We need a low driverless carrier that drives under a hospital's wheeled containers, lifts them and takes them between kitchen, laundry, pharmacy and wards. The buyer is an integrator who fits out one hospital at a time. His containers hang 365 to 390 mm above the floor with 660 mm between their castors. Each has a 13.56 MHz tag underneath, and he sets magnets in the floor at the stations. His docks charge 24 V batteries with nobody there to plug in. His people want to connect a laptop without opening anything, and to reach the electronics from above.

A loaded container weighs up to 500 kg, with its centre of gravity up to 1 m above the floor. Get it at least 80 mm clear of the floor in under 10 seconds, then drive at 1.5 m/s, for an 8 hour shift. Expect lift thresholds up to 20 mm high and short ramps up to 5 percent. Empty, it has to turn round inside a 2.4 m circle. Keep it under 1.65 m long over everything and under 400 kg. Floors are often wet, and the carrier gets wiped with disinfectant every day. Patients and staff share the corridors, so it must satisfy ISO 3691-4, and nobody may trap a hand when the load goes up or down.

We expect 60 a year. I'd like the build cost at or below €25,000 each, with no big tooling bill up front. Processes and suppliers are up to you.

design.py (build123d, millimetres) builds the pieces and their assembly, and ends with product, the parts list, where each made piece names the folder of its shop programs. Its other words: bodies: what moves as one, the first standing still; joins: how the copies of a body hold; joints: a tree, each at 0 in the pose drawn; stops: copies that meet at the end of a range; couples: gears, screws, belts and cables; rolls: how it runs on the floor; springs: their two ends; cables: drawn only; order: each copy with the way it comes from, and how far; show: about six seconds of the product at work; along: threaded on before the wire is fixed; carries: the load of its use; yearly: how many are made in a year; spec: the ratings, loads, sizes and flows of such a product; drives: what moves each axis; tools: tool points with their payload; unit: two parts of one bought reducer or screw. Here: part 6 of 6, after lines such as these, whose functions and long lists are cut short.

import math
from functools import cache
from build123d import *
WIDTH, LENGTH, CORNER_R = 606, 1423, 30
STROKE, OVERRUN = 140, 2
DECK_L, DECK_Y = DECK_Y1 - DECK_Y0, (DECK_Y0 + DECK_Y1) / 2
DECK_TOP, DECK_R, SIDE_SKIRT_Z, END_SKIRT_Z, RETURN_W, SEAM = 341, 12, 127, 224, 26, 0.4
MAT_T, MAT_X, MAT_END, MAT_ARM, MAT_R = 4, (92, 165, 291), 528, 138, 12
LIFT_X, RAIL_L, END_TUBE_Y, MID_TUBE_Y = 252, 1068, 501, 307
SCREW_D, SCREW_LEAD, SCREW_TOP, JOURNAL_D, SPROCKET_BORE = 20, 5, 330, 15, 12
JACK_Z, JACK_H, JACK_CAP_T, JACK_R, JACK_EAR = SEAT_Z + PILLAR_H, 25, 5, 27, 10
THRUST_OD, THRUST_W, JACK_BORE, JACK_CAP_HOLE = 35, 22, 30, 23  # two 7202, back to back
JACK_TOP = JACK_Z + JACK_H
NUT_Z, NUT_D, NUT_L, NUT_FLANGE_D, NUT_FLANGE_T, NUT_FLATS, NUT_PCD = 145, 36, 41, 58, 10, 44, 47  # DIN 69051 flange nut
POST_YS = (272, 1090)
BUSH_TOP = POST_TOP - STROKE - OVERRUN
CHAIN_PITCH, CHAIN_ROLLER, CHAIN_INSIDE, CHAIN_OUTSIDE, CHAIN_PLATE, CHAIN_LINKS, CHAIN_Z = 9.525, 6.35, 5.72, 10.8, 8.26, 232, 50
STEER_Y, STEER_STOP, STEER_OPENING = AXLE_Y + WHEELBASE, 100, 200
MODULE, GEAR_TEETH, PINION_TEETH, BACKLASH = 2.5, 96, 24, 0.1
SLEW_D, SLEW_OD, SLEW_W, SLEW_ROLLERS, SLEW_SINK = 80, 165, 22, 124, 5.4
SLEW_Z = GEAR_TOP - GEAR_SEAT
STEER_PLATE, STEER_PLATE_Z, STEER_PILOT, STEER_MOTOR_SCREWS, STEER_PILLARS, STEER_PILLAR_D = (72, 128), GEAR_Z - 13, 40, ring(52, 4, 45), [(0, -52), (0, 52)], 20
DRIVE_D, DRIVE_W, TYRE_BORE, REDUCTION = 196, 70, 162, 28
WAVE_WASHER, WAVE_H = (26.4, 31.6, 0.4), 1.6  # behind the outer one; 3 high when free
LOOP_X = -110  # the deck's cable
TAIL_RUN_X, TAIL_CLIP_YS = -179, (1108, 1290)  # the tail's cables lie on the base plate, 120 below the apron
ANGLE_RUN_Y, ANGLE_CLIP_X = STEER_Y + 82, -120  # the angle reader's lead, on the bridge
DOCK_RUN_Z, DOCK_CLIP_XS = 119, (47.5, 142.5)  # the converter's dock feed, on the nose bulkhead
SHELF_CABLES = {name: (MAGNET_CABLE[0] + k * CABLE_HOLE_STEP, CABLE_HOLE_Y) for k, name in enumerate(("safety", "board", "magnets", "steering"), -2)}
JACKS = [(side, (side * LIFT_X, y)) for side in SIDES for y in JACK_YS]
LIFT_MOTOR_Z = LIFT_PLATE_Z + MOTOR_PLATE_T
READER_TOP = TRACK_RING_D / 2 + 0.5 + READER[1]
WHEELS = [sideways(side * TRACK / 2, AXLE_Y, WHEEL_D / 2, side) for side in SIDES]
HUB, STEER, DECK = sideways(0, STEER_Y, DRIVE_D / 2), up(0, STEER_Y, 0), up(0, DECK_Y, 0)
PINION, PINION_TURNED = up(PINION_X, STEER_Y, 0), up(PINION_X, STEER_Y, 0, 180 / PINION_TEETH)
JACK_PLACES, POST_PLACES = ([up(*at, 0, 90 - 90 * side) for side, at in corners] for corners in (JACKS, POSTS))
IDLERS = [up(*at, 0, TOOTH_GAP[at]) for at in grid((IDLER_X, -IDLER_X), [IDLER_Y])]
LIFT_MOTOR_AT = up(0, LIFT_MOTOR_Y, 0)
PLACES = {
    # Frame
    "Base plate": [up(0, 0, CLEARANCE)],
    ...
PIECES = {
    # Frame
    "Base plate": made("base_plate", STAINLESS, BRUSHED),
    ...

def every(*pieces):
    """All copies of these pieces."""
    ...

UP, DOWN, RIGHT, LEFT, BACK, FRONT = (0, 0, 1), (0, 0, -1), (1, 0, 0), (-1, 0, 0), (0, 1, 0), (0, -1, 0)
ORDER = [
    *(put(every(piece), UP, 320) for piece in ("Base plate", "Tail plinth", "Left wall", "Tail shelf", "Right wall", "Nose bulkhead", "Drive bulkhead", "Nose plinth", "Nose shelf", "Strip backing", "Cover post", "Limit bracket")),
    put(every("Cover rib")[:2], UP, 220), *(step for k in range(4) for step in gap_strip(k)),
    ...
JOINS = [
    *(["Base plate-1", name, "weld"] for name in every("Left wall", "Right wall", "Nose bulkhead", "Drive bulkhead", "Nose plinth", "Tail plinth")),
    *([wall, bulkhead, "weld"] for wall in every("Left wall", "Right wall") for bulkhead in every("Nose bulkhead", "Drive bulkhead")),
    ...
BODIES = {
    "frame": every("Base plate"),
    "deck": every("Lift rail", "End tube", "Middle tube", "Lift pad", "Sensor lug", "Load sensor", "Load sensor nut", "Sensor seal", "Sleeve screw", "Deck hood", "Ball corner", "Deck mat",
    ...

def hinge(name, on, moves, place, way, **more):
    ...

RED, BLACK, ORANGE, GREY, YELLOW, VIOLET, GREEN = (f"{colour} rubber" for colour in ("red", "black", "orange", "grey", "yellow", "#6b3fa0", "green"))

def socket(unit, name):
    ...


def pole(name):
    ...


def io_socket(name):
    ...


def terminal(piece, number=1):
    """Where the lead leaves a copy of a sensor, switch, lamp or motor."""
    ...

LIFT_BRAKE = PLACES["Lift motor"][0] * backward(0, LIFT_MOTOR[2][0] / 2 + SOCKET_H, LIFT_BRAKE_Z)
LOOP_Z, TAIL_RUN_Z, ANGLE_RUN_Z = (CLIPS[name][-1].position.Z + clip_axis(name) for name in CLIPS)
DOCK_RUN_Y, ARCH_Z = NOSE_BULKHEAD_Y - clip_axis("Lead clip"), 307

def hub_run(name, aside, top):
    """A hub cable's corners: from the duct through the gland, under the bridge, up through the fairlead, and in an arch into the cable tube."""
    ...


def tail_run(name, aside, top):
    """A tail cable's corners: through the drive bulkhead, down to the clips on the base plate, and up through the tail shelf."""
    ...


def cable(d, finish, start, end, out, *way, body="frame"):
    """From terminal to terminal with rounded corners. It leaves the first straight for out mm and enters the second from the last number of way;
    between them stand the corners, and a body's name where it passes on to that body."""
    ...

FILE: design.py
# Rails:
#   Battery, 25.6 V, 125 A fuse: battery, main fuse, isolator, both contactors in series, distribution block, whose minus returns to the battery (16 mm2).
#   The isolator is turned and padlocked from outside, under the nose. The battery's plugs lie under the hatch.
#   Charging, 29 V 80 A: plus contact, charge contactor, isolator; minus contact, distribution block (16 mm2). The plus contact is dead until the vehicle is docked.
#   Logic, 24 V 10 A: the isolator's 15 A tap and the distribution block's minus (1.5 mm2), converter, then computer, safety controller, network switch, IO board
#   and rescue battery (2 x 1 mm2 each). The first key switch turns the converter on and off.
#   Dock feed, 29 V 9 A: the dock fuse of 15 A on the charge contactor's dock terminal, the isolator's auxiliary pole, the converter's second input with its diode (1.5 mm2).
#   So a docked vehicle starts and closes its charge contactor even with a flat battery, and a padlocked one stays dead.
# Drives, each with its own precharge; one cable from the safety controller brings it both channels of safe torque off and its logic supply:
#   Traction motor, 35 A, 140 A peak for 3 s: traction inverter, 3 x 6 mm2 with thermistor pair; its encoder has a cable of its own to the inverter.
#   Steering motor, 8 A, 16 A peak: steering drive, hybrid cable 3 x 1.5 mm2 with the encoder's cores. Angle reader: tail box, IO board.
#   Lift motor, 13 A, 26 A peak: lift drive, hybrid cable 3 x 2.5 mm2 with the encoder's cores. Both limit switches: lift drive.
# Brakes of wheel and lift, 24 V, 0.8 and 0.5 A: rescue battery, brake relay. No drive feeds them, and they close when the safety controller lets the relay drop.
#   On a dead vehicle the third key switch, which springs back from both sides, opens one of them from the rescue battery: the wheel's to push it away (some 150 N
#   with a full load), or the lift's, whereupon the deck sinks against the drive's dynamic brake.
# Stop circuit: stop buttons, scanners and safety edges reach the safety controller in two channels (the tail's through the tail box).
#   A scanner or edge: the drives ramp down under its speed monitor, then it takes their torque off and closes the brakes; they stay awake and keep their angles.
#   A stop button or an overrun ramp: torque off, brakes closed and both contactors dropped at once, 0.9 m from 1.5 m/s with a full load.
#   No scanner sees a wedge along each flank. In a tight turn the speed monitor, from the two odometers, holds the tail's swing into it to 0.1 m/s (6 mm of run-on, within
#   the safety edge's give), and the inverter gives 25 N m at most (340 N at the skirt). It gives its peak only within 10 degrees of straight ahead.
#   Odometers, second key switch, selector and start button: safety controller.
# IO board: four lamps, horn, and through the junction boxes the four load sensors, the tag reader and the magnet bar.
# The deck's cable is clipped to a battery bar and lies in a loop, 390 long for the 280 that the full stroke takes. The tail's are clipped to the base plate.
#   The hub drive's three are gripped by the gland in the drive bulkhead and by the bush in the cable tube. Between these they twist over 450 mm, sliding in the fairlead,
#   which keeps them 60 mm behind the middle tube; below the bush they turn with the fork and lie over the tyre guard. The motor's is single cores in a sleeve.
#   Plugs are left out
# CAN: computer, inverter, lift drive, steering drive, battery; a second line serves IO board, gyro and display. There is no fan.
CABLES = [
    # Battery and main circuit
    cable(9, RED, pole("plus"), socket("Main fuse", "in"), 55, (93, 485, 256), (44, 414, 246), (-70, 341, 234), 86),
    cable(9, BLACK, pole("minus"), socket("Distribution block", "battery"), 52, (40, 410, 230), 18),
    cable(9, RED, socket("Main fuse", "out"), socket("Isolator", "in"), 70, (71, 321, 209), (84, 256, 150), (87, 200, 152), (119, 109, 181), 41),
    cable(9, RED, socket("Isolator", "out"), socket("First contactor", "in"), 25, (173, 127, 173), (109, 192, 149), (99, 253, 137), 55),
    cable(9, RED, socket("First contactor", "out"), socket("Second contactor", "in"), 46, 46),
    cable(9, RED, socket("Second contactor", "out"), socket("Distribution block", "plus in"), 21, (-80, 253, 184), 90),
    cable(9, RED, socket("Distribution block", "plus out"), socket("Traction inverter", "plus"), 49, 39),
    cable(9, BLACK, socket("Distribution block", "inverter"), socket("Traction inverter", "minus"), 49, 39),
    cable(9, RED, socket("Isolator", "charge"), socket("Charge contactor", "in"), 36, 44),
    cable(9, RED, socket("Charge contactor", "out"), terminal("Cable lug", 2), 34, (150, 112, 140), 40),
    cable(9, BLACK, socket("Distribution block", "charge"), terminal("Cable lug"), 54, (8, 260, 148), (8, 180, 148), (62, 112, 140), 40),
    cable(7, BLACK, socket("Distribution block", "steering"), socket("Steering drive", "supply"), 32, 32),
    cable(7, BLACK, socket("Distribution block", "lift"), socket("Lift drive", "supply"), 32, 32),
    # Drives
    cable(11, ORANGE, socket("Traction inverter", "motor"), terminal("Stator windings"), 46, *hub_run("motor", 0, 224), 77),
    cable(5, GREEN, socket("Traction inverter", "encoder"), terminal("Encoder case"), 18, (168, 520, 176), (203, 562, 176), *hub_run("encoder", 9, 209), 90),
    cable(8, ORANGE, socket("Steering drive", "motor"), terminal("Steering motor"), 29, (-199, 579, 139), (-197, 957, 132), 83),
    cable(8, ORANGE, socket("Lift drive", "motor"), terminal("Lift motor"), 20, 61),
    cable(4, GREY, socket("Lift drive", "low"), terminal("Limit switch"), 22, (92, 567, 116), (-192, 567, 116), (-192, 668, 116), 22),
    cable(4, GREY, socket("Lift drive", "high"), terminal("Limit switch", 2), 25, (-220, 575, 119), (-220, 668, 172), 22),
    # Safe torque off and logic supply of the drives
    cable(5, YELLOW, socket("Safety controller", "traction"), socket("Traction inverter", "safety"), 62, (150, 100, 150), (189, 226, 147), 25),
    cable(5, YELLOW, socket("Safety controller", "lift"), socket("Lift drive", "safety"), 37, (185, 120, 131), (194, 222, 151), (68, 379, 147), 40),
    cable(5, YELLOW, socket("Safety controller", "steering"), socket("Steering drive", "safety"), 46, (-88, 110, 160), (-88, 250, 154), (-100, 380, 160), 50),
    # Brakes
    cable(4, RED, socket("Converter", "brakes"), socket("Rescue battery", "in"), 56, 20),
    cable(4, RED, socket("Rescue battery", "out"), socket("Brake relay", "supply"), 23, (-102, 141, 141), (-107, 239, 152), 27),
    cable(4, YELLOW, socket("Safety controller", "brakes"), socket("Brake relay", "safety"), 16, (-63, 125, 148), (-91, 252, 144), 9),
    cable(4, YELLOW, terminal("Key switch contacts", 3), socket("Brake relay", "key"), 33, (-113, 111, 162), (-105, 182, 160), (-90, 253, 149), 33),
    cable(5, GREY, socket("Brake relay", "wheel"), terminal("Brake body"), 63, (74, 341, 199), *hub_run("brake", -9, 209), 68.5),
    cable(4, GREY, socket("Brake relay", "lift"), LIFT_BRAKE, 120, 30),
    # To deck and tail
    cable(7, YELLOW, socket("Safety controller", "tail"), socket("Tail box", "safety"), 37, (-188, 122, 155), (-190, 270, 158), (-211, 420, 178), (-211, 940, 174), *tail_run("safety", -3, 226), 65),
    cable(6, GREY, io_socket("tail"), socket("Tail box", "board"), 31, (-180, 176, 148), (-178, 254, 153), (-195, 413, 181), (-202, 940, 175), *tail_run("board", 3.5, 207), 46),
    cable(6, GREY, io_socket("deck"), socket("Deck box", "trunk"), 21, (-198, 185, 159), (-192, 312, 141), (LOOP_X, 527, LOOP_Z), (LOOP_X, 770, LOOP_Z), "deck", 238),
    # Logic supply
    cable(6, RED, socket("Isolator", "logic"), socket("Converter", "in"), 47, (137, 203, 128), 18),
    cable(4, BLACK, socket("Distribution block", "logic"), socket("Converter", "minus"), 18, (-8, 229, 150), (-10, 215, 142), 6),
    cable(4, RED, terminal("Dock fuse"), socket("Isolator", "dock in"), 26, 40),
    cable(4, RED, socket("Isolator", "dock out"), socket("Converter", "dock"), 17, (249, 193, 128), (226, DOCK_RUN_Y, DOCK_RUN_Z), (-30, DOCK_RUN_Y, DOCK_RUN_Z), 30),
    cable(4, YELLOW, terminal("Key switch contacts"), socket("Converter", "key"), 22, (-42, 99, 185), 35),
    cable(5, RED, socket("Converter", "computer"), socket("Vehicle computer", "supply"), 32, (-80, 132, 170), 26),
    cable(5, RED, socket("Converter", "board"), io_socket("supply"), 99, 71),
    cable(5, RED, socket("Converter", "safety"), socket("Safety controller", "supply"), 83, (150, 127, 195), 17),
    cable(5, RED, socket("Converter", "switch"), socket("Network switch", "supply"), 76, 23),
    # CAN and network
    cable(5, VIOLET, socket("Vehicle computer", "can"), socket("Traction inverter", "can in"), 13, (19, 123, 162), (-9, 284, 153), 85),
    cable(5, VIOLET, socket("Traction inverter", "can out"), socket("Lift drive", "can in"), 25, (128, 335, 129), 23),
    cable(5, VIOLET, socket("Lift drive", "can out"), socket("Steering drive", "can in"), 35, (4, 386, 129), 35),
    cable(5, VIOLET, socket("Steering drive", "can out"), pole("can"), 17, (-60, 560, 276), 25),
    cable(5, VIOLET, socket("Vehicle computer", "board"), io_socket("can"), 25, 74),
    cable(4, VIOLET, socket("Vehicle computer", "gyro"), socket("Gyro", "bus"), 12, 16),
    cable(5, VIOLET, socket("Vehicle computer", "display"), terminal("Display case"), 12, 12),
    cable(4, BLACK, socket("Vehicle computer", "aerial"), terminal("Aerial"), 11, 12),
    cable(5, GREEN, socket("Vehicle computer", "network"), socket("Network switch", "computer"), 34, 34),
    cable(5, GREEN, socket("Safety controller", "network"), socket("Network switch", "safety"), 28, 38),
    cable(5, GREEN, socket("Network switch", "upper"), terminal("Service socket"), 12, 12),
    cable(5, GREEN, socket("Network switch", "lower"), terminal("Service socket", 2), 13, 13),
    # Stop circuit and controls
    cable(4, YELLOW, socket("Safety controller", "key 2"), terminal("Key switch contacts", 2), 24, 12),
    cable(4, YELLOW, socket("Safety controller", "selector"), terminal("Selector contacts"), 4, (88, 92, 229), 7),
    cable(4, YELLOW, socket("Safety controller", "start"), terminal("Start button contacts"), 12, 12),
    cable(5, YELLOW, socket("Safety controller", "stop"), terminal("Stop button contacts"), 25, 80),
    cable(6, YELLOW, socket("Safety controller", "scanner"), terminal("Scanner housing"), 25, 20),
    cable(4, YELLOW, socket("Safety controller", "edge"), terminal("Side strip", 2), 35, (251, 160, 174), 9),
    cable(4, GREY, socket("Safety controller", "left wheel"), terminal("Odometer reader", 2), 39, (-162, 138, 140), (-180, 161, 136), (-180, 271, 144), 49),
    cable(4, GREY, socket("Safety controller", "right wheel"), terminal("Odometer reader"), 19, (178, 147, 164), (197, 279, 150), (170, 345, 158), 52),
    cable(4, YELLOW, socket("Safety controller", "first coil"), socket("First contactor", "coil"), 20, (3, 119, 138), (3, 142, 138), (0, 218, 141), (-19, 244, 142), 27),
    cable(4, YELLOW, socket("Safety controller", "second coil"), socket("Second contactor", "coil"), 27, (26, 105, 136), (-17, 246, 154), 13),
    cable(4, YELLOW, socket("Safety controller", "charge coil"), socket("Charge contactor", "coil"), 17, (172, 127, 197), 24),
    cable(4, GREY, io_socket("horn"), socket("Horn", "lead"), 10, 63),
    cable(4, GREY, io_socket("left lamp"), terminal("Lamp board", 2), 10, 107),
    cable(4, GREY, io_socket("right lamp"), terminal("Lamp board"), 162, 32),
    # Tail
    cable(6, YELLOW, socket("Tail box", "scanner"), terminal("Scanner housing", 2), 46, 29),
    cable(5, YELLOW, socket("Tail box", "stop"), terminal("Stop button contacts", 2), 25, (-90, 1355, 186), 25),
    cable(4, YELLOW, socket("Tail box", "edge"), terminal("Side strip"), 18, (-220, 1380, 179), 24),
    cable(4, VIOLET, socket("Tail box", "magnets"), terminal("Magnet bar"), 28, 127),
    cable(4, GREY, socket("Tail box", "left lamp"), terminal("Lamp board", 3), 9, 10),
    cable(4, GREY, socket("Tail box", "right lamp"), terminal("Lamp board", 4), 130, 16),
    cable(4, GREEN, socket("Tail box", "steering"), terminal("Angle reader"), 24, (*SHELF_CABLES["steering"], 185), (*SHELF_CABLES["steering"], TAIL_RUN_Z + 10), (TAIL_RUN_X, 1303, TAIL_RUN_Z + 4.5),
          (TAIL_RUN_X, ANGLE_RUN_Y - 2, TAIL_RUN_Z + 4.5), (TAIL_RUN_X, ANGLE_RUN_Y, ANGLE_RUN_Z), (-90, ANGLE_RUN_Y, ANGLE_RUN_Z), ANGLE_RUN_Y - STEER_Y - READER_TOP),
    # Deck
    cable(4, GREY, socket("Deck box", "near right"), terminal("Load sensor"), 24, 25, body="deck"),
    cable(4, GREY, socket("Deck box", "far right"), terminal("Load sensor", 2), 17, (11, 685, 266), 23, body="deck"),
    cable(4, GREY, socket("Deck box", "near left"), terminal("Load sensor", 3), 22, (-155, 554, 267), 22, body="deck"),
    cable(4, GREY, socket("Deck box", "far left"), terminal("Load sensor", 4), 12, 25, body="deck"),
    cable(5, GREY, socket("Deck box", "reader"), terminal("Tag reader"), 14, 14, body="deck"),
]

product = {
    "name": "Hospital underride carrier",
    "yearly": 60,
    "pieces": PIECES,
    "bodies": BODIES,
    "joins": JOINS,
    "joints": [
        {"name": "lift", "type": "slide", "on": "frame", "moves": "deck", "at": [LIFT_X, POST_YS[0], BUSH_TOP], "axis": list(UP), "range": [-OVERRUN, STROKE + OVERRUN]},
        hinge("steering", "frame", "fork", STEER * Pos(0, 0, SLEW_Z + SLEW_W / 2), UP, range=[-STEER_STOP, STEER_STOP]),
        hinge("traction", "fork", "drive wheel", HUB, LEFT),
        hinge("rotor", "fork", "rotor", HUB, LEFT),
        hinge("pinion", "frame", "pinion", PINION * Pos(0, 0, STEER_PLATE_Z), UP),
        hinge("lift shaft", "frame", "lift shaft", LIFT_MOTOR_AT * Pos(0, 0, LIFT_MOTOR_Z), UP),
        *(hinge(f"spindle {k + 1}", "frame", f"spindle {k + 1}", at * Pos(0, 0, JACK_TOP - THRUST_W / 2), UP) for k, at in enumerate(JACK_PLACES)),
        *(hinge(f"idler {k + 1}", "frame", f"idler {k + 1}", at * Pos(0, 0, CHAIN_Z), UP) for k, at in enumerate(IDLERS)),
        *(hinge(name, "frame", name, at, LEFT) for name, at in zip(("right wheel", "left wheel"), WHEELS)),
    ],
    "stops": [
        {"joint": "lift", "at": -OVERRUN, "between": ["Guide bush-1", "Post foot-1"]},
        {"joint": "lift", "at": STROKE + OVERRUN, "between": ["Guide bush-1", "Stop disc-1"]},
        {"joint": "steering", "at": -STEER_STOP, "between": ["Stop dog-1", "Stop post-1"]},
        {"joint": "steering", "at": STEER_STOP, "between": ["Stop dog-1", "Stop post-2"]},
    ],
    "couples": [
        {"follows": "rotor", "drive": "traction", "ratio": REDUCTION, "between": ["Reducer sun-1", "Reducer output-1"], "unit": True},
        {"follows": "pinion", "drive": "steering", "ratio": -GEAR_TEETH / PINION_TEETH, "between": ["Steering pinion-1", "Steering gear-1"]},
        *({"follows": f"spindle {k}", "drive": "spindle 1", "between": [f"Sprocket-{k}", "Sprocket-1"], "belt": "Chain-1"} for k in (2, 3, 4)),
        *({"follows": f"spindle {k}", "drive": "lift", "ratio": -360 / SCREW_LEAD, "between": [f"Ball screw-{k}", f"Ball nut-{k}"], "unit": True} for k in (1, 2, 3, 4)),
        {"follows": "lift shaft", "drive": "spindle 1", "between": ["Sprocket-5", "Sprocket-1"], "belt": "Chain-1"},
        *({"follows": f"idler {k}", "drive": "spindle 1", "between": [f"Idler wheel-{k}", "Sprocket-1"], "belt": "Chain-1", "crossed": True} for k in (1, 2)),
    ],
    "springs": [{"copy": f"Screw cover-{k + 1}", "from": ["frame", [*at, JACK_TOP + JACK_CAP_T]], "to": ["deck", [*at, NUT_Z - NUT_FLANGE_T]]} for k, (_, at) in enumerate(JACKS)]
    + [{"copy": "Wave washer-1", **{end: ["fork", list((PLACES["Wave washer"][0] * Pos(0, 0, z)).position)] for end, z in (("from", 0), ("to", WAVE_H))}}],
    "rolls": {"along": list(BACK), "wheels": [["traction", "Drive tyre-1"], ["right wheel", "Wheel tread-1"], ["left wheel", "Wheel tread-2"]], "driven_by": "traction"},
    "drives": [
        {"joint": "traction", "by": ["Stator stack-1", "Rotor-1"], "rated": 43, "peak": 165, "speed": 870, "brake": True},  # 1.7 N m x 28 x 0.9; 1.5 m/s; laden, the peak starts one wheel at a time over a step of 10 mm
        {"joint": "steering", "by": ["Steering motor-1", "Steering motor shaft-1"], "rated": 65, "peak": 130, "speed": 60},  # 0.48 N m x 40 x 4 x 0.85
        {"joint": "lift", "by": ["Lift motor-1", "Lift motor shaft-1"], "rated": 8000, "peak": 16000, "speed": 16.7, "brake": True},  # 11 N m at 200 rpm on a lead of 5 gives 11 kN; the drive limits it
    ],
    "tools": [{"on": "Deck hood-1", "at": [0, DECK_Y, DECK_TOP + MAT_T], "payload_kg": 500}],
    "carries": [{"on": every("Deck mat"), "newtons": 4905}],
    "cables": CABLES,
    "order": ORDER,
    "show": [
        {"light": True, "seconds": 0.3}, {"move": {"traction": 300}, "seconds": 1.2}, {"move": {"lift": STROKE}, "seconds": 1.4}, {"move": {"steering": 90}, "seconds": 0.6},
        {"move": {"steering": -45}, "seconds": 0.7}, {"move": {"steering": 0}, "seconds": 0.3}, {"move": {"traction": 0}, "seconds": 1.2}, {"move": {"lift": 0}, "seconds": 1.2},
    ],
    "spec": {"size": [LENGTH, WIDTH, DECK_TOP + MAT_T], "grams": 345000, "volts": 24, "watts": 1200, "run_hours": 8},
}
